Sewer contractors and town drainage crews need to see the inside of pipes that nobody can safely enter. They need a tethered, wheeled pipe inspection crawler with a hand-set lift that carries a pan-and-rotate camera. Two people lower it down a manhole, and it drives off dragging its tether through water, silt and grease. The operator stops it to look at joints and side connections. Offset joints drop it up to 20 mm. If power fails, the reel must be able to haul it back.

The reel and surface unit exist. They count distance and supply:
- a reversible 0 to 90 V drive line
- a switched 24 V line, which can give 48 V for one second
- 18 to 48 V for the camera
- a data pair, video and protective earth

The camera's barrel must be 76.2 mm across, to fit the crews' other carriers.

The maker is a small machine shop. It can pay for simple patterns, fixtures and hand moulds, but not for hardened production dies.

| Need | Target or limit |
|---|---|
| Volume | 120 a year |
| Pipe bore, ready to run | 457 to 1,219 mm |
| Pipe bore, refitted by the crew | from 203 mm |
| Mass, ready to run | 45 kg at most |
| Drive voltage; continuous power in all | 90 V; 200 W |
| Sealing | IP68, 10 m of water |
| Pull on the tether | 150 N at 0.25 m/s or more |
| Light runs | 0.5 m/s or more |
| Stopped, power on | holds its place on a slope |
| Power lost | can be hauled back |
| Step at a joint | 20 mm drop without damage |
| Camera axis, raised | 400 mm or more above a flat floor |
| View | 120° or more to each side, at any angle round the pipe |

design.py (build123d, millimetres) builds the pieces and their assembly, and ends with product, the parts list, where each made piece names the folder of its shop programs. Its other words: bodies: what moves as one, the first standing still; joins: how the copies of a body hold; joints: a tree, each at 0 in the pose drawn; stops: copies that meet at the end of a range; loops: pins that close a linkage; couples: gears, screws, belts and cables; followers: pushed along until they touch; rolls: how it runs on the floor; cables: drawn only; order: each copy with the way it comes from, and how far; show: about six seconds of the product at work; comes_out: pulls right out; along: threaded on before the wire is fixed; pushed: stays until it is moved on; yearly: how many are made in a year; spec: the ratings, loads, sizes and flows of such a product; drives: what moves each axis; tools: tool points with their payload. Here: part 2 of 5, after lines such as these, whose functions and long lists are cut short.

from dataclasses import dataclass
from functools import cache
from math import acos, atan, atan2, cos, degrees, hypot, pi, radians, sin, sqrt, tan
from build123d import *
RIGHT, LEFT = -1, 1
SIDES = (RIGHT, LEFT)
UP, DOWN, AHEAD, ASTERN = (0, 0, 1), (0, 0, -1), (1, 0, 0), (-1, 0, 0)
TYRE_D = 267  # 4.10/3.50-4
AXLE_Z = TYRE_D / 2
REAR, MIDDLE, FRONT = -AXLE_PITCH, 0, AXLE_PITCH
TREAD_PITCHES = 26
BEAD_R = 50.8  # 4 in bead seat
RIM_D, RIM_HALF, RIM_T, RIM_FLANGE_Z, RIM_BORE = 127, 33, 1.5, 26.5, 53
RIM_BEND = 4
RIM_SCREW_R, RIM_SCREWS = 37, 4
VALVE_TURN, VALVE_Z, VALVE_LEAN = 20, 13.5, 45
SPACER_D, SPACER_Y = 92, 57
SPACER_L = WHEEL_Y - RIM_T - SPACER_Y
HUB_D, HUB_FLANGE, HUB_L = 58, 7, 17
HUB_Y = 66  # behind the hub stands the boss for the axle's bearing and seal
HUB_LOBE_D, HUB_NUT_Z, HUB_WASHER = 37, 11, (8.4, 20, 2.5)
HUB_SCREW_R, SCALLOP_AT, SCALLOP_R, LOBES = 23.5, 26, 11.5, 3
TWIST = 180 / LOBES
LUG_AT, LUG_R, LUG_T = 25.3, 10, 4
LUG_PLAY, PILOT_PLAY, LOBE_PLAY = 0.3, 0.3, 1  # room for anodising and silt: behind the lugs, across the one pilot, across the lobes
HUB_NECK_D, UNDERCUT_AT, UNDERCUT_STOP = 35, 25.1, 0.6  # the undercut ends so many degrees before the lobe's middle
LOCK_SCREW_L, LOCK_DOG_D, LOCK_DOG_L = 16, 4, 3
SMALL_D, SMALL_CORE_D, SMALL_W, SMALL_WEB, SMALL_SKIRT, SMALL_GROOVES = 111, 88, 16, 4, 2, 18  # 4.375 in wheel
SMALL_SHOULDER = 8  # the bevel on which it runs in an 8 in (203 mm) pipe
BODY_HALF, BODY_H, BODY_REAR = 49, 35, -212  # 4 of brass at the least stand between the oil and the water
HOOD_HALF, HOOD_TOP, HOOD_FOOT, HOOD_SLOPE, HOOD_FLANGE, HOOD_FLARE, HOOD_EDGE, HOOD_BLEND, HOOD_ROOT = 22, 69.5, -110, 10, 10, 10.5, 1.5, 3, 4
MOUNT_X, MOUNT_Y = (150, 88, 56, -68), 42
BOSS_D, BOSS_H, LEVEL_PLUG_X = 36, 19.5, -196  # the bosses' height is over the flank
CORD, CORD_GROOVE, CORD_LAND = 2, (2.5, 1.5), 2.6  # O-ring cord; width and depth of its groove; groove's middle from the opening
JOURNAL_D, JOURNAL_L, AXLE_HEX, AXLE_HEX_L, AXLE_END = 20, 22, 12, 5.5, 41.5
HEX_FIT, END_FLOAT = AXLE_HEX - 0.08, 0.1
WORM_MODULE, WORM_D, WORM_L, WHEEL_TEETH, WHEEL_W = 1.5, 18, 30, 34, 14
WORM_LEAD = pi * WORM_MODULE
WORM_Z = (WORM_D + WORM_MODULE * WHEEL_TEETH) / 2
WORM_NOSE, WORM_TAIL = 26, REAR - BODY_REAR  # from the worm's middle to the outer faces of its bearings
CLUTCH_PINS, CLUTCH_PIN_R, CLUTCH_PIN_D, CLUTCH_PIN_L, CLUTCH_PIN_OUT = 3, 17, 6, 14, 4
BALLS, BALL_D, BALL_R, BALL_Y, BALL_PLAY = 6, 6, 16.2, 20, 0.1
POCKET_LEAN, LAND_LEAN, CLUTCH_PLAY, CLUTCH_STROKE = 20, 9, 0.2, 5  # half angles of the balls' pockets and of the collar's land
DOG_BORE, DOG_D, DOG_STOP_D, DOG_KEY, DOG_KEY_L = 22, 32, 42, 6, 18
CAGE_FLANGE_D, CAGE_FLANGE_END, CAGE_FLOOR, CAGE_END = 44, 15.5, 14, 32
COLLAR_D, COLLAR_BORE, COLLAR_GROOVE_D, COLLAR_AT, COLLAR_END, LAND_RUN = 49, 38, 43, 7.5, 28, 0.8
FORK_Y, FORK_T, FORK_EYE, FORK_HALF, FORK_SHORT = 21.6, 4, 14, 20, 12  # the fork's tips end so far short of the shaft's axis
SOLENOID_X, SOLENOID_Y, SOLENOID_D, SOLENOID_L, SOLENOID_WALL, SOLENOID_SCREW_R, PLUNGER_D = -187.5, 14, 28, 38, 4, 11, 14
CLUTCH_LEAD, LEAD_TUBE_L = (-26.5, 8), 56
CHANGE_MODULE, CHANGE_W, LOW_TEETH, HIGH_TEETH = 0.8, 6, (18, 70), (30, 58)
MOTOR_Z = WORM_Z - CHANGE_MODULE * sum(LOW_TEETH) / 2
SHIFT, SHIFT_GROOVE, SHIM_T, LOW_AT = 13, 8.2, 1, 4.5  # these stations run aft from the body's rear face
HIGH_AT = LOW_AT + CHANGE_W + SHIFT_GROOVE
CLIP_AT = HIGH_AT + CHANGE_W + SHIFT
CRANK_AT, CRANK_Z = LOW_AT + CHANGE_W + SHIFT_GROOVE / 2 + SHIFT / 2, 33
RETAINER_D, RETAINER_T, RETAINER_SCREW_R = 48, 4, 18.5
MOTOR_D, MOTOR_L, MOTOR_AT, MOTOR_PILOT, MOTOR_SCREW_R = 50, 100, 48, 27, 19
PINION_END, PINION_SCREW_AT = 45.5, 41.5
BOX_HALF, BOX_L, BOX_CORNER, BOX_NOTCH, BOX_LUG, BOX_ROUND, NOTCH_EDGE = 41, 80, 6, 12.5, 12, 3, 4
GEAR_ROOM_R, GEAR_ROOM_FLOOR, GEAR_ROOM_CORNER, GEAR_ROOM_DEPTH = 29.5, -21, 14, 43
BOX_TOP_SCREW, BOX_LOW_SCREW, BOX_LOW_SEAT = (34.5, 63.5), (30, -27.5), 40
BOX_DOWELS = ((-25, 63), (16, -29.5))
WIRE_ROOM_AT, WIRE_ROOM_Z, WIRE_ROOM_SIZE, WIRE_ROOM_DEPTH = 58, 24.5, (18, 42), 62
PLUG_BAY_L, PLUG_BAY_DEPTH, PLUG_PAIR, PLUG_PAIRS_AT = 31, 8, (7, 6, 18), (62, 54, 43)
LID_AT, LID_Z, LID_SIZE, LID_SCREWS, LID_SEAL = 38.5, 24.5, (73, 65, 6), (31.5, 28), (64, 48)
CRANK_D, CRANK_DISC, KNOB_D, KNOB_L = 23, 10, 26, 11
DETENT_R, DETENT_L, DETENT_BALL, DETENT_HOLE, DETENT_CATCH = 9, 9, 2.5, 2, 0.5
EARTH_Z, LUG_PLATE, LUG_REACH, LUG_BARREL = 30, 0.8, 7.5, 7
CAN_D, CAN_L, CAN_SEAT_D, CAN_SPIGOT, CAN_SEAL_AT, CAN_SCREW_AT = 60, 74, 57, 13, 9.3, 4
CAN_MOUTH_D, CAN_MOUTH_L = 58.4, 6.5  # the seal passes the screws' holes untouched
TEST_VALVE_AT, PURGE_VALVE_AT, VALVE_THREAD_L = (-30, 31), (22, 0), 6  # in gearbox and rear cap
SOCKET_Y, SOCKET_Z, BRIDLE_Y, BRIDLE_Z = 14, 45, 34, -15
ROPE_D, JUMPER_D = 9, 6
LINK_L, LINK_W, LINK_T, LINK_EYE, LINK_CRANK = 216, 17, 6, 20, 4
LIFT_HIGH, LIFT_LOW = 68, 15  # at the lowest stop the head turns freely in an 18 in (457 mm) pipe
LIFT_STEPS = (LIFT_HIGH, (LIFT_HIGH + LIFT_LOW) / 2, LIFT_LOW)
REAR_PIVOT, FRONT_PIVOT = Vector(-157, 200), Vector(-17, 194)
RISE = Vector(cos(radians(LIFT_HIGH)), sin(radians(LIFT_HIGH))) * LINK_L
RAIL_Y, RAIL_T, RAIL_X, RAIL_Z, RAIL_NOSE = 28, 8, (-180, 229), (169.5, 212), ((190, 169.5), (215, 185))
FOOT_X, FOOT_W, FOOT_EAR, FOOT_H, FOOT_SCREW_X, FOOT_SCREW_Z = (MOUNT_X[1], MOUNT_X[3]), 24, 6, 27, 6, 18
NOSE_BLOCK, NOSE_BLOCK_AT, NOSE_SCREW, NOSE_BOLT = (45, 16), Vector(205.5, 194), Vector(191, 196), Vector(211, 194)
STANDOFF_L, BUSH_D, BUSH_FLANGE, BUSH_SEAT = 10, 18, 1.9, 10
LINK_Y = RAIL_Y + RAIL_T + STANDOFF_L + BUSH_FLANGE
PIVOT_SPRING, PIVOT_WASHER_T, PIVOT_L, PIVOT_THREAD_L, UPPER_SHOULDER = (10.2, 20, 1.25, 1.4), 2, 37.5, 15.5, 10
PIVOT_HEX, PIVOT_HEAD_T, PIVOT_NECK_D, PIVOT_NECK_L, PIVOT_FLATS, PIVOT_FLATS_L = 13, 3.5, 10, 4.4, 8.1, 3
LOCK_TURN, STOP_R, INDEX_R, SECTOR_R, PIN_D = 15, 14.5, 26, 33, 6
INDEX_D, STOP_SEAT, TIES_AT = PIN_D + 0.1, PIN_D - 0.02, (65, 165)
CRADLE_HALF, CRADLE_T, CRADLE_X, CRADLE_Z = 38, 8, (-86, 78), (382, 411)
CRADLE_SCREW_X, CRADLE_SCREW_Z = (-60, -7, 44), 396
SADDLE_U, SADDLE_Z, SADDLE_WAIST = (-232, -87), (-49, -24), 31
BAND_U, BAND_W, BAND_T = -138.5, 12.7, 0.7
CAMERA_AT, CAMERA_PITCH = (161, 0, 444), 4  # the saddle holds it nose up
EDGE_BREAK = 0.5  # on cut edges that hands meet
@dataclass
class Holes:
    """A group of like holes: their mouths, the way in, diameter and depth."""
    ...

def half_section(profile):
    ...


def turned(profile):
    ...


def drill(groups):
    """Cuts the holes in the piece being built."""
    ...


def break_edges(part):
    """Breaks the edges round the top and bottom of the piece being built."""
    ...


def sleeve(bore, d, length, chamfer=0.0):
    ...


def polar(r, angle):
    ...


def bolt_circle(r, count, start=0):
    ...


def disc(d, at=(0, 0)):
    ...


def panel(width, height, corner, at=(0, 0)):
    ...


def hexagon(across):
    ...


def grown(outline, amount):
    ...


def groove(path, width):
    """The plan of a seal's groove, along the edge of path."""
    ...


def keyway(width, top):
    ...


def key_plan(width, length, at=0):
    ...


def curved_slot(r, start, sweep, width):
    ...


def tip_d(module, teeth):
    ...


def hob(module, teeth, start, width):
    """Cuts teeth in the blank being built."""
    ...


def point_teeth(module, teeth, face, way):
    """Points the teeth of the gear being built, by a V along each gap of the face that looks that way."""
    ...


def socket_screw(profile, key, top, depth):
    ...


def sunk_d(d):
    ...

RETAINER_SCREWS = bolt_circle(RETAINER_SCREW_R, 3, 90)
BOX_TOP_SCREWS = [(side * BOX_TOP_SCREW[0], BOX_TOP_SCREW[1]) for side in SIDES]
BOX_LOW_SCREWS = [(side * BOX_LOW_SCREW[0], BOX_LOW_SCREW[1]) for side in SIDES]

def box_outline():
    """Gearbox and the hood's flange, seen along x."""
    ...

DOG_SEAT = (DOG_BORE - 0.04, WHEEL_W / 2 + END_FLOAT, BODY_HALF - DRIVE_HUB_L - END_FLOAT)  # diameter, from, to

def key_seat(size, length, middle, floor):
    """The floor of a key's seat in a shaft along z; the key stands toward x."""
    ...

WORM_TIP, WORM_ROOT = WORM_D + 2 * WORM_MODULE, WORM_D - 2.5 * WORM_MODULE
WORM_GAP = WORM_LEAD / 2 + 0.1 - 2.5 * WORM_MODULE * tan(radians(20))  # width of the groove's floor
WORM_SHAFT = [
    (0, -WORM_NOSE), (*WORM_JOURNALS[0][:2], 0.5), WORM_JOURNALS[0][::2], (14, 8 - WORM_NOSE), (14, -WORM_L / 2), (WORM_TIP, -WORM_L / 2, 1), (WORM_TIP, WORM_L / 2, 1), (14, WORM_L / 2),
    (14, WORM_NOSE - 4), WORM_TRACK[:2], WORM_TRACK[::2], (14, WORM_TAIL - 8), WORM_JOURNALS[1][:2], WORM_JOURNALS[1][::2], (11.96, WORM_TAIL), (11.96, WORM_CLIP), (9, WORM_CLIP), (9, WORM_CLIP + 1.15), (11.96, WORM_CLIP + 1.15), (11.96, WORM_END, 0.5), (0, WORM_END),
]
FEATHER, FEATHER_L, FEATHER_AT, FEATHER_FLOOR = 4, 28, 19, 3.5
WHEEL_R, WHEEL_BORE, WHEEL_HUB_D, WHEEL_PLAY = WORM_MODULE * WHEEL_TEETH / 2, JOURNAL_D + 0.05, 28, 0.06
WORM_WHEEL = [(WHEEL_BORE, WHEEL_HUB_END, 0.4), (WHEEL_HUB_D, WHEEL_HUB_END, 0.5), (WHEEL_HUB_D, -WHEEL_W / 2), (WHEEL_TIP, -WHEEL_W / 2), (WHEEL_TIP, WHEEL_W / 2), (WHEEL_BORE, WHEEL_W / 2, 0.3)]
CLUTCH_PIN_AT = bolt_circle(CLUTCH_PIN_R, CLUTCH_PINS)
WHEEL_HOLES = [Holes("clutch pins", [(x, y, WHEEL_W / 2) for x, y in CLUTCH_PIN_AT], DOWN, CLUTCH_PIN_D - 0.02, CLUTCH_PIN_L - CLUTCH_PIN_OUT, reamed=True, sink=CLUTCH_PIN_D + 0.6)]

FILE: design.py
def make_worm_shaft():
    """Single start, right hand; z points aft from the worm's middle."""
    root, out = WORM_ROOT / 2, WORM_TIP / 2 + 0.3
    mouth = WORM_GAP / 2 + (out - root) * tan(radians(20))
    with BuildPart() as turn:
        with BuildSketch(Plane.XZ):
            Polygon((root, -WORM_GAP / 2), (out, -mouth), (out, mouth), (root, WORM_GAP / 2), align=None)
        sweep(path=Edge.make_helix(WORM_LEAD, WORM_LEAD, WORM_D / 2), is_frenet=True)
    with BuildPart() as shaft:
        revolve(half_section(WORM_SHAFT), Axis.Z)
        for k in range(-4, 4):
            add(Pos(0, 0, k * WORM_LEAD) * turn.part, mode=Mode.SUBTRACT, clean=False)
        extrude(key_seat(FEATHER, FEATHER_L, WORM_TAIL + FEATHER_AT, FEATHER_FLOOR), FEATHER, mode=Mode.SUBTRACT)
    return shaft.part


def wheel_gap(z):
    """A gap of the worm wheel, so far from its middle plane: the room that the worm's thread sweeps as both turn."""
    slope, tip = tan(radians(20)), sqrt((WORM_D / 2 + 1.25 * WORM_MODULE) ** 2 - z**2)

    def thread(hand, depth):
        """A point of the thread's flank, so far below the worm's axis: its place along that axis, and its lean."""
        r = hypot(depth, z)
        along = WORM_LEAD * atan2(z, depth) / (2 * pi) + hand * (WORM_LEAD / 4 + WHEEL_PLAY + (WORM_D / 2 - r) * slope)
        return along, WORM_LEAD * z / (2 * pi * r**2) + hand * slope * depth / r

    def flank(hand, depth):
        """The point of the wheel that it touches."""
        along, lean = thread(hand, depth)
        aside = (depth - WORM_D / 2) / lean
        return Vector(WORM_Z - depth, aside).rotate(Axis.Z, degrees((along - aside) / WHEEL_R))

    heel, floor = WORM_D / 2 - 2, [Vector(polar(WORM_Z - tip - 0.1, degrees(thread(hand, tip)[0] / WHEEL_R))) for hand in (-1, 1)]
    with BuildSketch(Plane.XY.offset(z)) as gap:
        with BuildLine():
            near, far = [ThreePointArc(*[flank(hand, depth) for depth in (tip, (tip + heel) / 2, heel)]) for hand in (-1, 1)]
            Polyline(near @ 0, *floor, far @ 0)
            Line(near @ 1, far @ 1)
        make_face()
    return gap.sketch


def make_worm_wheel():
    """A stock throated wheel, which its supplier bores and reams for the pins. It runs free on the cross shaft."""
    with BuildPart() as gap:
        loft([wheel_gap(k * (WHEEL_W / 4 + 0.1)) for k in range(-2, 3)])
    with BuildPart() as wheel:
        revolve(half_section(WORM_WHEEL), Axis.Z)
        Torus(WORM_Z, WORM_D / 2 - WORM_MODULE, mode=Mode.SUBTRACT)
        with PolarLocations(0, WHEEL_TEETH, 180 / WHEEL_TEETH):
            add(gap.part, mode=Mode.SUBTRACT, clean=False)
        drill(WHEEL_HOLES)
    return wheel.part


# The clutch is a ball lock. Torque drives the balls out of the dog's pockets against the collar's land, and the land's slope drives the collar off them;
# only the solenoid holds it on. At 40 N m and a friction of 0.05, 0.1 or 0.15 the balls press outward with 630, 380 or 130 N and push the collar with 68, 22 or 1 N.
# So without current it opens under any load, either way round, and unloaded by the solenoid's spring.
BALL_TURNS = [(k + 0.5) * 360 / BALLS for k in range(BALLS)]
BALL_LIFT = (DOG_D + BALL_D) / 2 - BALL_R
DOG_AT, DOG_END, DOG_STOP, DOG_KEYWAY = CAGE_FLOOR + END_FLOAT, DOG_SEAT[2], COLLAR_END + CLUTCH_STROKE, (DOG_KEY + 0.05, 13.8)
CLUTCH_DOG = [(DOG_BORE, DOG_AT, 0.4), (DOG_D, DOG_AT, 0.5), (DOG_D, DOG_STOP), (DOG_STOP_D, DOG_STOP), (DOG_STOP_D, DOG_END, 0.3), (DOG_BORE, DOG_END, 0.4)]
POCKET_HOLE, POCKET_FLOOR, POCKET_APEX = 4.2, 12.5, BALL_R - BALL_D / 2 / sin(radians(POCKET_LEAN))  # the last two from the shaft's axis
POCKET_THROAT = POCKET_APEX + POCKET_HOLE / 2 / tan(radians(POCKET_LEAN))
CAGE_D, CAGE_BORE = COLLAR_BORE - CLUTCH_PLAY, DOG_D + CLUTCH_PLAY
CLUTCH_CAGE = [
    (DOG_BORE + 0.4, WHEEL_W / 2, 0.4), (CAGE_FLANGE_D, WHEEL_W / 2, 0.4), (CAGE_FLANGE_D, CAGE_FLANGE_END, 0.4), (CAGE_D, CAGE_FLANGE_END), (CAGE_D, CAGE_END, 0.5),
    (CAGE_BORE, CAGE_END, 0.5), (CAGE_BORE, CAGE_FLOOR), (DOG_BORE + 0.4, CAGE_FLOOR),
]
CLUTCH_CAGE_HOLES = [
    Holes("wheel's pins", [(x, y, WHEEL_W / 2) for x, y in CLUTCH_PIN_AT], UP, CLUTCH_PIN_D + CLUTCH_PLAY, CLUTCH_PIN_OUT + 0.3, sink=CLUTCH_PIN_D + 1),
    *[Holes("ball", [(*polar(CAGE_D / 2, turn), BALL_Y)], (*polar(-1, turn), 0), BALL_D + CLUTCH_PLAY, 3.5, through=True) for turn in BALL_TURNS],
]
LAND_D, LAND_TAPER = 2 * (BALL_R + BALL_PLAY) + BALL_D / cos(radians(LAND_LEAN)), 2 * tan(radians(LAND_LEAN))  # round the balls; what it loses in a millimetre
LAND = [(COLLAR_BORE, BALL_Y + (LAND_D - COLLAR_BORE) / LAND_TAPER), (LAND_D + LAND_RUN * LAND_TAPER, BALL_Y - LAND_RUN)]
COLLAR_RELIEF, COLLAR_GROOVE = CAGE_FLANGE_D + CLUTCH_PLAY, (FORK_Y - 0.1, FORK_Y + FORK_T + 0.2)
CLUTCH_COLLAR = [
    (COLLAR_RELIEF, COLLAR_AT, 0.4), (COLLAR_D, COLLAR_AT, 0.4), (COLLAR_D, COLLAR_GROOVE[0]), (COLLAR_GROOVE_D, COLLAR_GROOVE[0]), (COLLAR_GROOVE_D, COLLAR_GROOVE[1]), (COLLAR_D, COLLAR_GROOVE[1]),
    (COLLAR_D, COLLAR_END, 0.3), (COLLAR_BORE, COLLAR_END, 0.4), *LAND, (COLLAR_RELIEF, LAND[1][1] - (COLLAR_RELIEF - LAND[1][0]) / 2),
]
FORK_REACH, PLUNGER_IN = REAR - SOLENOID_X, 28
SOLENOID_HOLES = Holes("face screws", [(0, hand * SOLENOID_SCREW_R, 0) for hand in (-1, 1)], DOWN, 3, 7, tapped=5.5)
PLUNGER_HOLES = Holes("fork screw", [(0, 0, FORK_Y - SOLENOID_Y)], DOWN, 4, 10, tapped=8)


def make_clutch_dog():
    """Keyed to the cross shaft, with a conical pocket for each ball; its flange ends the collar's stroke."""
    mouth = DOG_D / 2 + 1
    pocket = turned([(0, POCKET_FLOOR), (POCKET_HOLE, POCKET_FLOOR), (POCKET_HOLE, POCKET_THROAT), (2 * (mouth - POCKET_APEX) * tan(radians(POCKET_LEAN)), mouth), (0, mouth)])
    with BuildPart() as dog:
        revolve(half_section(CLUTCH_DOG), Axis.Z)
        extrude(keyway(*DOG_KEYWAY), DOG_END, mode=Mode.SUBTRACT)
        with Locations([Plane((0, 0, BALL_Y), UP, (*polar(1, turn), 0)) for turn in BALL_TURNS]):
            add(pocket, mode=Mode.SUBTRACT)
    return dog.part


def make_clutch_cage():
    """The worm wheel's pins turn it, and it carries the balls round the dog."""
    with BuildPart() as cage:
        revolve(half_section(CLUTCH_CAGE), Axis.Z)
        drill(CLUTCH_CAGE_HOLES)
    return cage.part


def make_clutch_collar():
    """Pulled toward the worm wheel, its ramp pushes the balls in and its land holds them; slid off, its relief lets them out."""
    return turned(CLUTCH_COLLAR)


def make_clutch_fork():
    """Its origin is on the plunger's axis."""
    half = [(0, FORK_EYE / 2), (FORK_REACH - COLLAR_D / 2, FORK_HALF), (FORK_REACH - FORK_SHORT, FORK_HALF)]
    with BuildPart() as fork:
        with BuildSketch():
            Polygon(*half[::-1], *[(x, -y) for x, y in half], align=None)
            Circle(FORK_EYE / 2)
            add(disc(COLLAR_GROOVE_D + 0.6, (FORK_REACH, 0)), mode=Mode.SUBTRACT)
        extrude(amount=FORK_T)
        Hole(2.25)
    return fork.part


def make_solenoid():
    with BuildPart() as solenoid:
        revolve(half_section([(0, -SOLENOID_L), (SOLENOID_D, -SOLENOID_L, 0.5), (SOLENOID_D, 0, 0.8), (PLUNGER_D + 0.1, 0), (PLUNGER_D + 0.1, -PLUNGER_IN), (0, -PLUNGER_IN)]), Axis.Z)
        drill([SOLENOID_HOLES])
    return solenoid.part


def make_solenoid_plunger():
    """Pulled home, which engages the clutch."""
    with BuildPart() as plunger:
        revolve(half_section([(0, -PLUNGER_IN), (PLUNGER_D, -PLUNGER_IN, 0.5), (PLUNGER_D, FORK_Y - SOLENOID_Y, 0.5), (0, FORK_Y - SOLENOID_Y)]), Axis.Z)
        drill([PLUNGER_HOLES])
    return plunger.part


RETAINER_HOLES = [Holes("body screws", [(x, y, RETAINER_T) for x, y in RETAINER_SCREWS], DOWN, 3.4, RETAINER_T, sink=sunk_d(3), through=True)]


def make_retainer():
    with BuildPart() as ring:
        extrude(disc(RETAINER_D), RETAINER_T)
        Hole(11.5)
        drill(RETAINER_HOLES)
    return ring.part


# ================================================================ two-speed gear and motor; z points aft from the body's rear face
LOW_TIPS, HIGH_TIPS = [[tip_d(CHANGE_MODULE, teeth) for teeth in pair] for pair in (LOW_TEETH, HIGH_TEETH)]
HIGH_SEAT_D, FEATHER_WAY = 20, (FEATHER + 0.05, 7.8)
LOW_GEAR = [(12, SHIM_T, 0.3), (20, SHIM_T, 0.4), (20, LOW_AT), (LOW_TIPS[1], LOW_AT), (LOW_TIPS[1], LOW_AT + CHANGE_W), (23, LOW_AT + CHANGE_W), (23, HIGH_AT), (HIGH_SEAT_D + 0.04, HIGH_AT), (HIGH_SEAT_D + 0.04, HIGH_AT + CHANGE_W, 0.4), (12, HIGH_AT + CHANGE_W, 0.3)]
HIGH_GEAR = [(HIGH_SEAT_D, 0, 0.5), (HIGH_TIPS[1], 0), (HIGH_TIPS[1], CHANGE_W), (HIGH_SEAT_D, CHANGE_W, 0.5)]
LOW_PINION_BORE = 8
LOW_PINION = [(LOW_PINION_BORE, LOW_AT, 0.3), (LOW_TIPS[0], LOW_AT), (LOW_TIPS[0], LOW_AT + CHANGE_W), (LOW_PINION_BORE, LOW_AT + CHANGE_W, 0.3)]
PINION_SEAT = (LOW_PINION_BORE + 0.02, 0, LOW_AT + CHANGE_W)  # diameter, from, to
PINION_SHAFT = [
    (0, -5), (4.98, -5, 0.4), (4.98, 0), (*PINION_SEAT[:2], 0.4), PINION_SEAT[::2], (10, LOW_AT + CHANGE_W), (10, HIGH_AT + SHIFT),
    (HIGH_TIPS[0], HIGH_AT + SHIFT), (HIGH_TIPS[0], CLIP_AT), (18, CLIP_AT), (18, PINION_END, 0.5), (0, PINION_END),
]
PINION_SHAFT_HOLES = [Holes("motor shaft", [(0, 0, PINION_END)], DOWN, 8, 12, reamed=True), Holes("set screw", [(9, 0, PINION_SCREW_AT)], ASTERN, 4, 7, tapped=7, through=True)]
MOTOR_SCREWS, MOTOR_FLAT = bolt_circle(MOTOR_SCREW_R, 4, 45), 3.5
MOTOR_HOLES = Holes("face screws", [(x, y, 0) for x, y in MOTOR_SCREWS], UP, 4, 10, tapped=8.5)


def make_low_gear():
    with BuildPart() as gear:
        revolve(half_section(LOW_GEAR), Axis.Z)
        hob(CHANGE_MODULE, LOW_TEETH[1], LOW_AT, CHANGE_W)
        point_teeth(CHANGE_MODULE, LOW_TEETH[1], LOW_AT, DOWN)
        extrude(keyway(*FEATHER_WAY), HIGH_AT + CHANGE_W, mode=Mode.SUBTRACT)
    return gear.part


def make_high_gear():
    with BuildPart() as gear:
        revolve(half_section(HIGH_GEAR), Axis.Z)
        hob(CHANGE_MODULE, HIGH_TEETH[1], 0, CHANGE_W)
        point_teeth(CHANGE_MODULE, HIGH_TEETH[1], CHANGE_W, UP)
    return gear.part


def make_low_pinion():
    with BuildPart() as gear:
        revolve(half_section(LOW_PINION), Axis.Z)
        hob(CHANGE_MODULE, LOW_TEETH[0], LOW_AT, CHANGE_W)
        point_teeth(CHANGE_MODULE, LOW_TEETH[0], LOW_AT + CHANGE_W, UP)
    return gear.part


def make_pinion_shaft():
    """Between the gears it is free, so the pointed teeth turn it and the motor into mesh."""
    with BuildPart() as shaft:
        revolve(half_section(PINION_SHAFT), Axis.Z)
        hob(CHANGE_MODULE, HIGH_TEETH[0], HIGH_AT + SHIFT, CHANGE_W)
        point_teeth(CHANGE_MODULE, HIGH_TEETH[0], HIGH_AT + SHIFT, DOWN)
        drill(PINION_SHAFT_HOLES)
    return shaft.part


def make_motor():
    with BuildPart() as motor:
        revolve(half_section([(8.1, -2), (MOTOR_PILOT - 0.04, -2, 0.3), (MOTOR_PILOT - 0.04, 0), (MOTOR_D, 0, 0.5), (MOTOR_D, MOTOR_L, 2), (0, MOTOR_L), (0, 20), (8.1, 20)]), Axis.Z)
        drill([MOTOR_HOLES])
    return motor.part


def make_motor_shaft():
    with BuildPart() as shaft:
        revolve(half_section([(0, -14), (7.98, -14, 0.5), (7.98, 19.8), (0, 19.8)]), Axis.Z)
        with Locations((MOTOR_FLAT, 0, -14)):
            Box(2, 8, 11, align=(Align.MIN, Align.CENTER, Align.MIN), mode=Mode.SUBTRACT)
    return shaft.part


# ================================================================ gearbox; its origin is on the body's rear face, at the axles' height
BOX_FRONT = Plane((0, 0, 0), (0, 1, 0), AHEAD)
BOX_FLANK = Plane((0, -BOX_HALF, 0), AHEAD, (0, -1, 0))
LID_SCREW_AT = [(k * LID_SCREWS[0], hand * LID_SCREWS[1]) for k in (-1, 0, 1) for hand in (-1, 1)]
GEARBOX_HOLES = [
    Holes("flange screws", [(0, y, z) for y, z in BOX_TOP_SCREWS], ASTERN, 5.5, BOX_LUG, through=True),
    Holes("lower screws", [(0, y, z) for y, z in BOX_LOW_SCREWS], ASTERN, 5.5, BOX_LOW_SEAT, through=True),
    Holes("lower screws' heads", [(-BOX_L, y, z) for y, z in BOX_LOW_SCREWS], AHEAD, 9.5, BOX_L - BOX_LOW_SEAT, head=(9.5, BOX_L - BOX_LOW_SEAT), through=True),
    Holes("dowels", [(0, y, z) for y, z in BOX_DOWELS], ASTERN, 4.02, 7, reamed=True),
    Holes("motor screws", [(-MOTOR_AT, y, MOTOR_Z + z) for y, z in MOTOR_SCREWS], AHEAD, 4.5, MOTOR_AT - GEAR_ROOM_DEPTH, through=True),
    Holes("clutch lead", [(-GEAR_ROOM_DEPTH, *CLUTCH_LEAD)], ASTERN, 5, WIRE_ROOM_AT - GEAR_ROOM_DEPTH, through=True),
    Holes("connectors", [(-BOX_L, side * SOCKET_Y, SOCKET_Z) for side in SIDES], AHEAD, 16, 22, tapped=13, pitch=1.5),
    Holes("test valve", [(-BOX_L, *TEST_VALVE_AT)], AHEAD, 8, 17, tapped=13, pitch=1, through=True),
    Holes("bridle studs", [(-BOX_L, side * BRIDLE_Y, BRIDLE_Z) for side in SIDES], AHEAD, 8, 18, tapped=14.5),
    Holes("cover screws", [(x - LID_AT, -BOX_HALF, LID_Z + z) for x, z in LID_SCREW_AT], (0, 1, 0), 3, 8.5, tapped=7),
    *[Holes("can screw", [(CAN_SCREW_AT - BOX_L, side * BOX_HALF, MOTOR_Z)], (0, -side, 0), 4, 13, tapped=13, through=True) for side in SIDES],
]
EARTH_HOLE = Holes("earth screw", [(-WIRE_ROOM_AT, WIRE_ROOM_DEPTH - BOX_HALF, EARTH_Z)], (0, 1, 0), 4, 11, tapped=8.5)


def gear_room():
    with BuildSketch() as sketch:
        with Locations((0, GEAR_ROOM_FLOOR)):
            Rectangle(2 * GEAR_ROOM_R, WORM_Z - GEAR_ROOM_FLOOR, align=(Align.CENTER, Align.MIN))
        fillet(sketch.vertices().group_by(Axis.Y)[0], GEAR_ROOM_CORNER)
        with Locations((0, WORM_Z)):
            Circle(GEAR_ROOM_R)
    return sketch.sketch


def box_seal_path():
    return grown(gear_room(), CORD_LAND)


def box_notches():
    """The top corners are cut back to the heads of the flange screws."""
    with BuildSketch() as sketch:
        with Locations([(side * BOX_HALF, HOOD_TOP) for side in SIDES]):
            RectangleRounded(2 * BOX_NOTCH, 2 * BOX_NOTCH, 6.5)
    return sketch.sketch


def box_rear():
    with BuildSketch() as sketch:
        add(box_outline())
        add(box_notches(), mode=Mode.SUBTRACT)
        fillet([v for v in sketch.vertices() if v.Y > 0 and (abs(v.X) > BOX_HALF - 0.1 or v.Y > HOOD_TOP - 0.1)], NOTCH_EDGE)
    return sketch.sketch


def wire_room():
    return panel(*WIRE_ROOM_SIZE, 8.5, (-WIRE_ROOM_AT, WIRE_ROOM_Z))


def plug_bay():
    """The wiring room's mouth, widened for the plugs."""
    return panel(PLUG_BAY_L, WIRE_ROOM_SIZE[1], 8.5, ((PLUG_BAY_L - WIRE_ROOM_SIZE[0]) / 2 - WIRE_ROOM_AT, WIRE_ROOM_Z))


def can_seat():
    """From the rear face; a 30 degree lead-in joins its wide mouth to the seal's land."""
    land = CAN_MOUTH_L + (CAN_MOUTH_D - CAN_SEAT_D) / 2 / tan(radians(30))
    return [(0, 0), (CAN_MOUTH_D, 0), (CAN_MOUTH_D, CAN_MOUTH_L), (CAN_SEAT_D, land), (CAN_SEAT_D, BOX_L - MOTOR_AT), (0, BOX_L - MOTOR_AT)]


def lid_seal_path():
    return panel(*LID_SEAL, 7, (-LID_AT, LID_Z))


def make_gearbox():
    with BuildPart() as box:
        extrude(BOX_FRONT * box_rear(), BOX_L, dir=ASTERN)
        extrude(BOX_FRONT * box_outline(), BOX_LUG, dir=ASTERN)
        fillet(box.faces().sort_by(Axis.X)[0].edges(), BOX_ROUND)
        # gear room, motor seat and wiring room
        extrude(BOX_FRONT * gear_room(), GEAR_ROOM_DEPTH, dir=ASTERN, mode=Mode.SUBTRACT)
        extrude(BOX_FRONT * groove(box_seal_path(), CORD_GROOVE[0]), CORD_GROOVE[1], dir=ASTERN, mode=Mode.SUBTRACT)
        with Locations(BOX_FRONT.offset(-BOX_L).location * Pos(0, MOTOR_Z)):
            add(turned(can_seat()), mode=Mode.SUBTRACT)
        extrude(BOX_FRONT * disc(MOTOR_PILOT, (0, MOTOR_Z)), -MOTOR_AT, mode=Mode.SUBTRACT)
        extrude(BOX_FLANK * wire_room(), -WIRE_ROOM_DEPTH, mode=Mode.SUBTRACT)
        extrude(BOX_FLANK * plug_bay(), -PLUG_BAY_DEPTH, mode=Mode.SUBTRACT)
        extrude(BOX_FLANK * disc(CRANK_D, (-CRANK_AT, CRANK_Z)), -BOX_HALF, mode=Mode.SUBTRACT)
        extrude(BOX_FLANK * groove(lid_seal_path(), CORD_GROOVE[0]), CORD_GROOVE[1], dir=(0, 1, 0), mode=Mode.SUBTRACT)
        drill([*GEARBOX_HOLES, EARTH_HOLE])
    return box.part


SIDE_COVER_HOLES = [
    Holes("cover screws", [(x, y, LID_SIZE[2]) for x, y in LID_SCREW_AT], DOWN, 3.4, LID_SIZE[2], sink=sunk_d(3), through=True),
    Holes("shift crank", [(LID_AT - CRANK_AT, CRANK_Z - LID_Z, 0)], UP, 10, LID_SIZE[2], reamed=True, sink=11.4, through=True),
    Holes("detents", [(LID_AT - CRANK_AT, CRANK_Z - LID_Z + hand * DETENT_R, LID_SIZE[2]) for hand in (-1, 1)], DOWN, DETENT_HOLE, 1.5),
]
CRANK_SEAL_AT, KNOB_AT, KNOB_SCREW_AT, CRANK_FLAT = 3, LID_SIZE[2] + 0.2, 5.5, 4.2
SHIFT_CRANK = [
    (0, -CRANK_DISC), (CRANK_D - 0.2, -CRANK_DISC, 0.5), (CRANK_D - 0.2, -0.1, 0.3), (9.95, -0.1), (9.95, CRANK_SEAL_AT - 1), (7.6, CRANK_SEAL_AT - 1),
    (7.6, CRANK_SEAL_AT + 1), (9.95, CRANK_SEAL_AT + 1), (9.95, KNOB_AT + KNOB_L, 0.5), (0, KNOB_AT + KNOB_L),
]
SHIFT_CRANK_HOLES = [Holes("shoe", [(SHIFT / 2, 0, -CRANK_DISC)], UP, 5, 7, reamed=True)]
SHOE_L = BOX_HALF - CRANK_DISC - 12.5
SHIFT_SHOE = [(0, -SHOE_L), (SHIFT_GROOVE - 0.2, -SHOE_L, 0.5), (SHIFT_GROOVE - 0.2, 8 - SHOE_L, 0.3), (7, 8 - SHOE_L), (7, 0), (5.03, 0), (5.03, 6.5, 0.4), (0, 6.5)]
SHIFT_KNOB = [(10, 0, 0.3), (KNOB_D, 0, 1), (KNOB_D, KNOB_L, 1), (10, KNOB_L, 0.3)]
SHIFT_KNOB_HOLES = [
    Holes("set screw", [(KNOB_D / 2, 0, KNOB_SCREW_AT)], ASTERN, 4, 10, tapped=10, through=True),
    Holes("ball plunger", [(0, DETENT_R, KNOB_L)], DOWN, 4, KNOB_L, tapped=KNOB_L, through=True),
]
CAN_FIT, CAN_GROOVE = CAN_SEAT_D - 0.06, 54.7
MOTOR_CAN = [
    (MOTOR_D + 1, -CAN_SPIGOT, 0.4), (CAN_FIT, -CAN_SPIGOT, 0.6), (CAN_FIT, -CAN_SEAL_AT - 1), (CAN_GROOVE, -CAN_SEAL_AT - 1), (CAN_GROOVE, 1 - CAN_SEAL_AT), (CAN_FIT, 1 - CAN_SEAL_AT),
    (CAN_FIT, -CAN_SCREW_AT - 2), (CAN_GROOVE, -CAN_SCREW_AT - 2), (CAN_GROOVE, 2 - CAN_SCREW_AT), (CAN_MOUTH_D - 0.1, 2 - CAN_SCREW_AT), (CAN_MOUTH_D - 0.1, 0), (CAN_D, 0), (CAN_D, CAN_L, 1.5), (0, CAN_L), (0, CAN_L - 4), (MOTOR_D + 1, CAN_L - 4),
]


def make_side_cover():
    with BuildPart() as cover:
        extrude(panel(*LID_SIZE[:2], 5), LID_SIZE[2])
        drill(SIDE_COVER_HOLES)
    return cover.part


def crank_flat():
    return Plane((CRANK_FLAT, 0, KNOB_AT + KNOB_SCREW_AT), UP, AHEAD) * panel(6.5, 20, 3.2)


def make_shift_crank():
    """Half a turn slides the cluster from low to high gear; in both the shoe is on dead centre."""
    with BuildPart() as crank:
        revolve(half_section(SHIFT_CRANK), Axis.Z)
        extrude(crank_flat(), 2, mode=Mode.SUBTRACT)
        drill(SHIFT_CRANK_HOLES)
    return crank.part


def make_shift_shoe():
    return turned(SHIFT_SHOE)


def make_shift_knob():
    with BuildPart() as knob:
        revolve(half_section(SHIFT_KNOB), Axis.Z)
        drill(SHIFT_KNOB_HOLES)
    return knob.part

def make_plunger():
    """Body of the ball plunger that holds the knob in either gear."""
    return socket_screw([(0, 3.5), (DETENT_BALL + 0.1, 3.5), (DETENT_BALL + 0.1, 0), (4, 0, 0.4), (4, DETENT_L), (0, DETENT_L)], 2, DETENT_L, 2)


def make_earth_lug():
    """Flag terminal for M4."""
    with BuildPart() as lug:
        extrude(key_plan(8, 8 + LUG_REACH, LUG_REACH / 2), LUG_PLATE)
        extrude(disc(4, (LUG_REACH, 0)), LUG_BARREL)
        Hole(2.15)
    return lug.part


def make_motor_can():
    return turned(MOTOR_CAN)


SOCKET_THREAD_L, SOCKET_NUT, PLUG_L = 10, 4, 17


@cache
def make_socket(poles):
    """Keyed bulkhead connector, M16 x 1.5, with its own face seal."""
    with BuildPart() as socket:
        revolve(half_section([(0, -SOCKET_THREAD_L), (16, -SOCKET_THREAD_L, 0.8), (16, 0), (14, 0), (14, 12, 0.5), (11, 12), (11, 5), (0, 5)]), Axis.Z)
        extrude(hexagon(20), SOCKET_NUT)
        with Locations([(x, y, 5) for x, y in bolt_circle(3.8, poles - 3) + bolt_circle(1.4, 3, 60)]):
            Cylinder(0.45, 5, align=(Align.CENTER, Align.CENTER, Align.MIN))
    return socket.part


@cache
def make_plug():
    """Moulded angle plug; its lead leaves along x."""
    with BuildPart() as plug:
        revolve(half_section([(14, SOCKET_NUT + 1), (19, SOCKET_NUT + 1, 0.6), (19, 13, 0.6), (14, 13), (14, PLUG_L + 5, 2), (0, PLUG_L + 5), (0, 12), (14, 12)]), Axis.Z)
        with Locations(Plane((0, 0, PLUG_L), z_dir=AHEAD)):
            Cone(4.6, 3.8, 18, align=(Align.CENTER, Align.CENTER, Align.MIN))
    return plug.part


STUD_THREAD_L, STUD_L, SLEEVE_L, EYE_L, EYE_W = 12, 32, 20, 38, 19


def make_bridle_stud():
    with BuildPart() as stud:
        revolve(half_section([(0, -STUD_THREAD_L), (8, -STUD_THREAD_L, 0.8), (8, 0), (9.6, 0), (9.6, STUD_L, 0.5), (0, STUD_L)]), Axis.Z)
        extrude(hexagon(10), 6)
    return stud.part


def make_bridle_eye():
    """Three-times crimped sleeve and the rope's eye, which lies in the xz plane."""
    crimps = [(d, SLEEVE_L * (k + step) / 3) for k in range(3) for d, step in ((8.6, 0), (10, 0.2), (10, 0.8))]
    r = EYE_W / 2
    middle = SLEEVE_L + EYE_L - r - 1.7
    with BuildLine() as loop:
        leg = Line((1.9, SLEEVE_L - 2), (r * cos(radians(15)), middle - r * sin(radians(15))))
        bow = TangentArc(leg @ 1, (-(leg @ 1).X, (leg @ 1).Y), tangent=leg % 1)
        Line(bow @ 1, (-1.9, SLEEVE_L - 2))
    path = Plane.XZ * loop.wire()
    with BuildPart() as eye:
        revolve(half_section([(0, 0), *crimps, (8.6, SLEEVE_L), (0, SLEEVE_L)]), Axis.Z)
        sweep(Plane(path @ 0, z_dir=path % 0) * disc(3.4), path)
    return eye.part


# ================================================================ hubs and wheels; z points outward
HUB_SEAT, HUB_LOBE_Z = BODY_HALF + JOURNAL_L - HUB_Y, HUB_FLANGE + LUG_T + LUG_PLAY
HUB_RECESS = (BOSS_D + 1, BODY_HALF + BOSS_H + 0.8 - HUB_Y)  # round the plate's boss: diameter and depth
HUB = [
    (HUB_RECESS[0], 0), (HUB_D, 0, 0.5), (HUB_D, HUB_FLANGE, 0.5), (HUB_NECK_D, HUB_FLANGE), (HUB_NECK_D, HUB_LOBE_Z), (HUB_LOBE_D, HUB_LOBE_Z), (HUB_LOBE_D, HUB_L, 0.5),
    (21, HUB_L, 0.5), (21, HUB_NUT_Z), (AXLE_HEX, HUB_NUT_Z), (AXLE_HEX, HUB_SEAT), (JOURNAL_D, HUB_SEAT), (JOURNAL_D, HUB_RECESS[1]), HUB_RECESS,
]
HUB_SCREWS = bolt_circle(HUB_SCREW_R, LOBES, TWIST)
HUB_HOLES = [Holes("small wheel's screws", [(x, y, HUB_FLANGE) for x, y in HUB_SCREWS], DOWN, 5, HUB_FLANGE, tapped=HUB_FLANGE, sink=6, through=True)]
HUB_LOCK_HOLES = [Holes("set screw's dog", [(HUB_D / 2 * x, HUB_D / 2 * y, HUB_FLANGE / 2)], (-x, -y, 0), LOCK_DOG_D + 0.5, LOCK_DOG_L + 0.5, point=118) for x, y in bolt_circle(1, LOBES)]
LUG_Z = HUB_Y + HUB_FLANGE - SPACER_Y
LOCK_SCREW_Z, LUG_BORE = LUG_Z - HUB_FLANGE / 2, 30
SPACER_FLOOR, SPACER_BORE, SPACER_PILOT, SPACER_SKIRT = HUB_Y + HUB_L + 1.5 - SPACER_Y, HUB_LOBE_D + LOBE_PLAY, HUB_D + PILOT_PLAY, HUB_D + 2
SPACER = [
    (SPACER_SKIRT, 0, 0.8), (80, 0), (SPACER_D, 7), (SPACER_D, SPACER_L, 1), (RIM_BORE, SPACER_L, 0.5), (RIM_BORE, SPACER_FLOOR), (SPACER_BORE, SPACER_FLOOR), (SPACER_BORE, LUG_Z + LUG_T),
    (LUG_BORE, LUG_Z + LUG_T), (LUG_BORE, LUG_Z), (SPACER_PILOT, LUG_Z), (SPACER_PILOT, LUG_Z - HUB_FLANGE), (SPACER_SKIRT, LUG_Z - HUB_FLANGE - 1.5),
]
RIM_BOLTS, RIM_TIES = bolt_circle(RIM_SCREW_R, RIM_SCREWS), bolt_circle(RIM_SCREW_R + 2, RIM_SCREWS, 45)
SPACER_HOLES = [
    Holes("rim screws", [(x, y, SPACER_L) for x, y in RIM_BOLTS], DOWN, 8, 19, tapped=15.5),
    Holes("room for the rim's nuts", [(x, y, SPACER_L) for x, y in RIM_TIES], DOWN, 9.5, 6),
    Holes("set screw", [(SPACER_D / 2, 0, LOCK_SCREW_Z)], ASTERN, 6, 17.5, tapped=17.5, head=(6.6, 4), through=True),
    Holes("tommy bar", [(SPACER_D / 2, 0, SPACER_L / 2)], ASTERN, 8, 20.5, through=True),
]
SMALL_CORE = [(SPACER_PILOT, -SMALL_SKIRT), (SMALL_CORE_D, -SMALL_SKIRT), (SMALL_CORE_D, SMALL_W - SMALL_SKIRT), (78, SMALL_W - SMALL_SKIRT, 0.5), (78, SMALL_WEB), (SPACER_BORE, SMALL_WEB), (SPACER_BORE, 0), (SPACER_PILOT, 0)]
SMALL_CORE_HOLES = [Holes("hub screws", [(x, y, SMALL_WEB) for x, y in HUB_SCREWS], DOWN, 5.5, SMALL_WEB, through=True)]


def lobes():
    with BuildSketch() as sketch:
        Circle(HUB_LOBE_D / 2)
        with PolarLocations(SCALLOP_AT, LOBES, TWIST):
            Circle(SCALLOP_R, mode=Mode.SUBTRACT)
        fillet([v for v in sketch.vertices() if abs(v.Y) > 1], 2.5)
    return sketch.sketch


def make_hub():
    """Each lobe is undercut from one side only; the rest of it is the stop for a lug."""
    with BuildSketch() as scallops:
        Circle(HUB_LOBE_D / 2 + 1)
        add(lobes(), mode=Mode.SUBTRACT)
    with BuildPart() as hub:
        revolve(half_section(HUB), Axis.Z)
        extrude(Pos(0, 0, HUB_FLANGE) * scallops.sketch, HUB_L, dir=UP, mode=Mode.SUBTRACT)
        for k in range(LOBES):
            undercut = curved_slot(UNDERCUT_AT, 2 * k * TWIST + UNDERCUT_STOP, TWIST - UNDERCUT_STOP, 2 * LUG_R)
            extrude(Pos(0, 0, HUB_FLANGE) * undercut, HUB_LOBE_Z - HUB_FLANGE, dir=UP, mode=Mode.SUBTRACT)
        extrude(hexagon(AXLE_HEX), HUB_L, mode=Mode.SUBTRACT)
        drill([*HUB_HOLES, *HUB_LOCK_HOLES])
    return hub.part


def lug_opening():
    with BuildSketch() as sketch:
        Circle(SPACER_BORE / 2)
        with PolarLocations(LUG_AT, LOBES):
            Circle(LUG_R, mode=Mode.SUBTRACT)
        fillet([v for v in sketch.vertices() if abs(v.Y) > 1], 2.2)
    return sketch.sketch


def make_spacer():
    """Its lugs pass the hub's scallops and turn clockwise behind the lobes to their stops; only there does the set screw's dog find a hole in the flange."""
    with BuildPart() as spacer:
        revolve(half_section(SPACER), Axis.Z)
        extrude(lug_opening(), SPACER_FLOOR, dir=UP, mode=Mode.SUBTRACT)
        drill(SPACER_HOLES)
    return spacer.part


def rim_line(out):
    """The rim's face toward the air (out = 0) or toward the tyre (out = RIM_T), from the centre hole to the lip."""
    wall, floor, flange, lip = BEAD_R - RIM_T + out, RIM_T - out, RIM_FLANGE_Z + RIM_T - out, RIM_D / 2 - RIM_T + out
    inner, outer = RIM_BEND + out, RIM_BEND + RIM_T - out
    with BuildLine() as line:
        web = Line((RIM_BORE / 2, floor), (wall - inner, floor))
        heel = JernArc(web @ 1, (1, 0), inner, 90)
        seat = Line(heel @ 1, (wall, flange - outer))
        toe = JernArc(seat @ 1, (0, 1), outer, -90)
        flat = Line(toe @ 1, (lip - inner, flange))
        curl = JernArc(flat @ 1, (1, 0), inner, 90)
        Line(curl @ 1, (lip, RIM_HALF))
    return line.wire()


def rim_holes(valve):
    holes = [Holes("spacer screws", [(x, y, RIM_T) for x, y in RIM_BOLTS], DOWN, 8.5, RIM_T, through=True), Holes("tie screws", [(x, y, RIM_T) for x, y in RIM_TIES], DOWN, 4.5, RIM_T, through=True)]
    return holes + [Holes("valve", [(*polar(BEAD_R + 0.1, -VALVE_TURN), VALVE_Z)], (*polar(-1, -VALVE_TURN), 0), 13, 3, through=True)] * valve


def make_rim(valve):
    air, tyre = rim_line(0), rim_line(RIM_T)
    with BuildPart() as rim:
        with BuildSketch(Plane.XZ) as section:
            with BuildLine():
                add([air, tyre])
                Line(air @ 0, tyre @ 0)
                Line(air @ 1, tyre @ 1)
            make_face()
            fillet(section.vertices().group_by(Axis.Y)[-1], EDGE_BREAK)
        revolve(axis=Axis.Z)
        drill(rim_holes(valve))
    return rim.part


def make_outer_rim():
    return make_rim(True)


def make_inner_rim():
    return make_rim(False)


def tyre_section(points, seat):
    """A section that is the same on both sides: arcs through every three points, from the crown to the bead."""
    with BuildSketch(Plane.XZ) as sketch:
        with BuildLine():
            for hand in (-1, 1):
                half = [(r, hand * z) for r, z in points]
                for k in range(0, len(half) - 2, 2):
                    ThreePointArc(*half[k : k + 3])
            Polyline(points[-1], *seat, *[(r, -z) for r, z in seat[::-1]], (points[-1][0], -points[-1][1]))
        make_face()
    return sketch.sketch


CARCASS = [(126.5, 0), (125.8, 10), (123.5, 20), (115.5, 32.5), (101, 39.5), (80, 39), (64, 31.5), (61.9, 28.1), (58, RIM_FLANGE_Z)]
TREAD = [(TYRE_D / 2, 0), (133, 12.5), (131, 25), (123, 37), (108, 43)]
AIR = [(121.5, 0), (120.9, 9), (119, 18), (112, 28.5), (100, 35), (80, 34), (62, 22)]
BEAD_TOE = 18.5
SIDE_RIBS = [(97, 39.9, 1.5), (71, 35.3, 1.5)]  # radius, height and size of the ribs round the sidewall
# tread blocks: middle across the tyre, width, length, skew, and the pitch at which the first of every two stands
BLOCKS = [(0, 11.5, 18, 25, 0), (0, 11.5, 18, -25, 1), (15.5, 10.5, 19, -18, 0.5), (14.5, 10.5, 19, 18, 1.5), (31, 15, 20, 0, 0), (28.5, 10.5, 22, 0, 1)]
SIDE_LUG = [(104, -3), (120, -6), (120, -1.6), (110, -1), (110, 1), (120, 1.6), (120, 6), (104, 3)]


def make_tyre():
    """Knobby 4.10/3.50-4, run at 1 bar at most."""
    pitch = 360 / TREAD_PITCHES
    with BuildPart() as knobs:
        for hand in (-1, 1):
            for across, width, length, skew, step in BLOCKS[2 * (hand > 0) :]:
                with BuildSketch(Plane.YZ.rotated((0, 0, step * pitch)).offset(108)):
                    with Locations((0, hand * across)):
                        Rectangle(length, width, rotation=skew)
                extrude(amount=28)
            with BuildSketch(Plane.XY.offset(hand * 25)):
                with PolarLocations(0, 2, pitch / 2, 2 * pitch):
                    Polygon(*SIDE_LUG, align=None)
            extrude(amount=hand * 19)
        revolve(tyre_section(TREAD, [(100, TREAD[-1][1])]), Axis.Z, mode=Mode.INTERSECT)
    with BuildPart() as tyre:
        revolve(tyre_section(CARCASS, [(BEAD_R + 4.5, RIM_FLANGE_Z), (BEAD_R, RIM_FLANGE_Z - 4.5)]), Axis.Z)
        for r, height, size in SIDE_RIBS:
            with Locations([(0, 0, hand * height) for hand in (-1, 1)]):
                Torus(r, size)
        add([knob.rotate(Axis.Z, k * pitch, transform=True) for k in range(0, TREAD_PITCHES, 2) for knob in knobs.solids()], clean=False)
        revolve(tyre_section(AIR, [(BEAD_R, BEAD_TOE), (BEAD_R - 1, BEAD_TOE)]), Axis.Z, mode=Mode.SUBTRACT, clean=False)
    return tyre.part


def make_inner_tube():
    lean = Plane((BEAD_R - RIM_T / 2, 0, VALVE_Z), z_dir=(-cos(radians(VALVE_LEAN)), 0, sin(radians(VALVE_LEAN))))
    with BuildPart() as tube:
        revolve(tyre_section(AIR, [(BEAD_R, BEAD_TOE)]), Axis.Z)
        with Locations(Rot(0, 0, 180) * lean.location):
            add(turned([(0, -6), (7, -6), (7, 14), (9.5, 14), (9.5, 25, 1.5), (0, 25)]))
        revolve(tyre_section([(r - 1.2 * (r - 86) / 35, 0.96 * z) for r, z in AIR], [(BEAD_R + 1.2, BEAD_TOE - 1)]), Axis.Z, mode=Mode.SUBTRACT)
    return tube.part


def make_small_core():
    with BuildPart() as core:
        revolve(half_section(SMALL_CORE), Axis.Z)
        drill(SMALL_CORE_HOLES)
    return core.part


def make_small_tyre():
    """It runs 7 outboard of the lift's pivot screws."""
    with BuildPart() as tyre:
        revolve(half_section([(SMALL_CORE_D, -SMALL_SKIRT), (SMALL_D, -SMALL_SKIRT), (SMALL_D, SMALL_W - SMALL_SKIRT, SMALL_SHOULDER), (SMALL_CORE_D, SMALL_W - SMALL_SKIRT)]), Axis.Z)
        with PolarLocations(SMALL_D / 2, SMALL_GROOVES):
            Cylinder(3, 3 * SMALL_W, mode=Mode.SUBTRACT)
    return tyre.part


# ================================================================ lift; flat pieces lie in xy, with y as their height
STOP_AT, INDEX_AT = Vector(polar(STOP_R, LOCK_TURN)), Vector(polar(INDEX_R, LOCK_TURN))
DECK_Z = AXLE_Z + BODY_H
FOOT_SCREWS = [Vector(x + way * FOOT_SCREW_X, DECK_Z + FOOT_SCREW_Z) for x in FOOT_X for way in (-1, 1)]


def across(points, origin, z):
    """Points of the lift's side view, on the face of a flat piece with that origin."""
    return [((Vector(p) - origin).X, (Vector(p) - origin).Y, z) for p in points]


RAIL_HOLES = [
    Holes("pivot screws", across([REAR_PIVOT, FRONT_PIVOT], FRONT_PIVOT, RAIL_T), DOWN, 8, RAIL_T, tapped=RAIL_T, pitch=1, through=True),
    Holes("stop dowel", [(STOP_AT.X, STOP_AT.Y, RAIL_T)], DOWN, STOP_SEAT, RAIL_T, reamed=True, through=True),
    Holes("lock pin", [(INDEX_AT.X, INDEX_AT.Y, RAIL_T)], DOWN, PIN_D + 0.5, RAIL_T, through=True),
    Holes("foot and block screws", across([*FOOT_SCREWS, NOSE_SCREW], FRONT_PIVOT, RAIL_T), DOWN, 5.5, RAIL_T, through=True),
    Holes("block bolt", across([NOSE_BOLT], FRONT_PIVOT, RAIL_T), DOWN, 8.5, RAIL_T, through=True),
]


def rail_outline():
    (rear, front), (low, top) = RAIL_X, RAIL_Z
    with BuildSketch() as sketch:
        with Locations(-FRONT_PIVOT):
            Polygon((rear, low), *RAIL_NOSE, (front, RAIL_NOSE[1][1]), (front, top), (rear, top), align=None)
            fillet(sketch.vertices(), 1.5)
            with Locations([(x, DECK_Z) for x in FOOT_X]):
                Rectangle(FOOT_W + 0.6, 2 * FOOT_EAR, mode=Mode.SUBTRACT)
    return sketch.sketch


def make_rail():
    with BuildPart() as rail:
        extrude(rail_outline(), RAIL_T, dir=UP)
        break_edges(rail)
        drill(RAIL_HOLES)
    return rail.part


FOOT_HOLES = [
    Holes("body screws", [(0, side * MOUNT_Y, FOOT_EAR) for side in SIDES], DOWN, 4.5, FOOT_EAR, through=True),
    *[Holes("rail screws", [(way * FOOT_SCREW_X, side * RAIL_Y, FOOT_SCREW_Z) for way in (-1, 1)], (0, -side, 0), 5, 13, tapped=10) for side in SIDES],
]


def make_foot():
    """Bridges the trough and carries both rails"""
    with BuildPart() as foot:
        Box(FOOT_W, 2 * BODY_HALF, FOOT_EAR, align=(Align.CENTER, Align.CENTER, Align.MIN))
        Box(FOOT_W, 2 * RAIL_Y, FOOT_H, align=(Align.CENTER, Align.CENTER, Align.MIN))
        drill(FOOT_HOLES)
    return foot.part


NOSE_BLOCK_HOLES = [
    *[Holes("rail screw", across([NOSE_SCREW], NOSE_BLOCK_AT, side * RAIL_Y), (0, 0, -side), 5, 13, tapped=10) for side in SIDES],
    *[Holes("rail bolt", across([NOSE_BOLT], NOSE_BLOCK_AT, side * RAIL_Y), (0, 0, -side), 8, 17, tapped=13) for side in SIDES],
]


def make_nose_block():
    with BuildPart() as block:
        Box(*NOSE_BLOCK, 2 * RAIL_Y)
        drill(NOSE_BLOCK_HOLES)
    return block.part


LOCK_BLOCK_HOLES = [
    Holes("pivot", [(0, 0, STANDOFF_L)], DOWN, 8, STANDOFF_L, reamed=True, through=True),
    Holes("stop dowel", [(STOP_R, 0, STANDOFF_L)], DOWN, STOP_SEAT, STANDOFF_L, reamed=True, through=True),
    Holes("lock pin", [(INDEX_R, 0, STANDOFF_L)], DOWN, INDEX_D, STANDOFF_L, reamed=True, through=True),
]
PIVOT_SPACER = sleeve(8, BUSH_D, STANDOFF_L, 0.3)
PIVOT_BUSH = [(8.05, -BUSH_FLANGE, 0.3), (BUSH_D, -BUSH_FLANGE, 0.3), (BUSH_D, 0), (BUSH_SEAT + 0.04, 0), (BUSH_SEAT + 0.04, LINK_T / 2 - 0.1, 0.3), (8.05, LINK_T / 2 - 0.1)]


def make_lock_block():
    """Spaces the front link from the rail, and takes the stop dowel and the lock pin"""
    with BuildPart() as block:
        extrude(key_plan(BUSH_D, INDEX_R + BUSH_D, INDEX_R / 2), STANDOFF_L)
        drill(LOCK_BLOCK_HOLES)
    return block.part


def make_pivot_spacer():
    return turned(PIVOT_SPACER)


def make_pivot_bush():
    return turned(PIVOT_BUSH)


PIVOT_SHANK, PIVOT_HEAD_D = 7.97, 15.2
PIVOT_SCREW = [(0, -PIVOT_L), (PIVOT_SHANK, -PIVOT_L, 0.6), (PIVOT_SHANK, -PIVOT_NECK_L), (PIVOT_NECK_D, -PIVOT_NECK_L, 0.3), (PIVOT_NECK_D, 0), (PIVOT_HEAD_D, 0), (PIVOT_HEAD_D, PIVOT_HEAD_T, 1), (0, PIVOT_HEAD_T)]


def make_lower_pivot_screw():
    """It has no shoulder on the rail, so it sets its springs whatever the plates' thickness. The neck centres them, and its flats hold the washer"""
    with BuildPart() as screw:
        revolve(half_section(PIVOT_SCREW), Axis.Z)
        with BuildSketch():
            Circle(PIVOT_HEAD_D)
            add(hexagon(PIVOT_HEX), mode=Mode.SUBTRACT)
        extrude(amount=PIVOT_HEAD_T, mode=Mode.SUBTRACT)
        with BuildSketch(Plane.XY.offset(-PIVOT_NECK_L)):
            Circle(PIVOT_NECK_D)
            Rectangle(2 * PIVOT_NECK_D, PIVOT_FLATS, mode=Mode.SUBTRACT)
        extrude(amount=PIVOT_FLATS_L, mode=Mode.SUBTRACT)
    return screw.part


def make_pivot_washer():
    """Stands still with the screw, so that the link's outer bush rubs on it"""
    with BuildPart() as washer:
        extrude(disc(BUSH_D), PIVOT_WASHER_T)
        with BuildSketch():
            Circle(PIVOT_NECK_D / 2 + 0.1)
            Rectangle(BUSH_D, PIVOT_FLATS + 0.2, mode=Mode.INTERSECT)
        extrude(amount=PIVOT_WASHER_T, mode=Mode.SUBTRACT)
    return washer.part


LINK_HOLES = [Holes("pivot bushes", [(x, 0, LINK_T) for x in (0, LINK_L)], DOWN, BUSH_SEAT, LINK_T, reamed=True, through=True)]
FRONT_LINK_HOLES = [*LINK_HOLES, Holes("lock pin", [(*polar(INDEX_R, LOCK_TURN - step), LINK_T) for step in LIFT_STEPS], DOWN, INDEX_D, LINK_T, reamed=True, through=True)]


def link_outline(crank=0):
    """A flat bar with two eyes; crank sets its knee, just below the upper eye, off toward the front."""
    half, knee = LINK_W / 2, LINK_L - LINK_EYE
    with BuildSketch() as sketch:
        Polygon((0, -half), (knee, -half - crank), (LINK_L, -half), (LINK_L, half), (knee, half - crank), (0, half), align=None)
        with Locations((0, 0), (LINK_L, 0)):
            Circle(LINK_EYE / 2)
    return sketch.sketch


def front_link_outline():
    """With the sector for the lock pin, and the slot whose ends stop the lift"""
    first, sweep, rim = LOCK_TURN - LIFT_HIGH, LIFT_HIGH - LIFT_LOW, SECTOR_R - INDEX_R
    with BuildSketch() as sketch:
        add(link_outline(LINK_CRANK))
        add(curved_slot(INDEX_R, first, sweep, 2 * rim))
        Polygon(polar(LINK_EYE / 2 - 0.5, first - 90), Vector(polar(INDEX_R, first)) + Vector(polar(rim - 0.1, first - 85)), polar(INDEX_R, first), polar(INDEX_R, first + sweep), (0, 0), align=None)
        play = degrees(0.15 / STOP_R)
        add(curved_slot(STOP_R, first + play, sweep - 2 * play, PIN_D + 0.3), mode=Mode.SUBTRACT)
    return sketch.sketch


def make_rear_link():
    with BuildPart() as link:
        extrude(link_outline(), LINK_T, dir=UP)
        drill(LINK_HOLES)
    return link.part


def make_front_link():
    with BuildPart() as link:
        extrude(front_link_outline(), LINK_T, dir=UP)
        drill(FRONT_LINK_HOLES)
    return link.part


PIN_GRIP = LINK_Y + LINK_T - RAIL_Y + 5


def make_cable_tie():
    """Round a link and the jumper on its outer face"""
    half = [(LINK_W / 2, -LINK_T), (LINK_W / 2, 0), (2, JUMPER_D + 0.2)]
    with BuildSketch() as loop:
        Polygon(*half, *[(-y, z) for y, z in half[::-1]], align=None)
    with BuildPart() as tie:
        extrude(Plane.YZ * grown(loop.sketch, 1), 1.8, both=True)
        with Locations((0, 0, JUMPER_D + 2.2)):
            Box(5, 5, 3.5)
        extrude(Plane.YZ * loop.sketch, 3, both=True, mode=Mode.SUBTRACT)
    return tie.part


def make_lock_pin():
    """The balls that spring out behind the rail are left off"""
    return turned([(0, -PIN_GRIP), (PIN_D - 0.04, -PIN_GRIP, 0.8), (PIN_D - 0.04, 0), (11, 0), (11, 3), (8, 6), (8, 16), (12, 19), (12, 23, 1), (5, 23), (5, 27, 0.8), (0, 27)])


CRADLE_AT = Vector(sum(CRADLE_X) / 2, sum(CRADLE_Z) / 2)
CRADLE_SIZE = (CRADLE_X[1] - CRADLE_X[0], CRADLE_Z[1] - CRADLE_Z[0])
CRADLE_SCREWS = [Vector(x, CRADLE_SCREW_Z) for x in CRADLE_SCREW_X]
CRADLE_PIVOTS = [REAR_PIVOT + RISE, FRONT_PIVOT + RISE]


def cradle_plate_holes(side):
    """z = 0 is the plate's left face."""
    outer, inward = (CRADLE_T, DOWN) if side == RIGHT else (0, UP)
    return [
        Holes("pivot screws", across(CRADLE_PIVOTS, CRADLE_AT, outer), inward, 6, CRADLE_T, tapped=CRADLE_T, through=True),
        Holes("end screws", across(CRADLE_SCREWS[::2], CRADLE_AT, outer), inward, 5.5, CRADLE_T, sink=sunk_d(5), through=True),
        Holes("middle screw", across(CRADLE_SCREWS[1:2], CRADLE_AT, outer), inward, 5.5, CRADLE_T, through=True),
    ]


def make_cradle_plate(side):
    with BuildPart() as plate:
        extrude(panel(*CRADLE_SIZE, 1.5), CRADLE_T)
        drill(cradle_plate_holes(side))
    return plate.part


def make_right_cradle_plate():
    return make_cradle_plate(RIGHT)


def make_left_cradle_plate():
    return make_cradle_plate(LEFT)


CAMERA = Location(CAMERA_AT, (0, -CAMERA_PITCH, 0))
SADDLE_AT = CAMERA * Pos(BAND_U, 0, 0)  # on the camera's axis, under the band
SADDLE_X = [u - BAND_U for u in SADDLE_U]


def on_saddle(points, side):
    return [tuple((SADDLE_AT.inverse() * Pos(p.X, side * CRADLE_HALF, p.Y)).position) for p in points]


SADDLE_HOLES = [
    *[Holes("plate screws", on_saddle(CRADLE_SCREWS, side), (0, -side, 0), 5, 12, tapped=9.5) for side in SIDES],
    *[Holes("room for the pivot screw", on_saddle(CRADLE_PIVOTS[1:], side), (0, -side, 0), 7, 4) for side in SIDES],
]
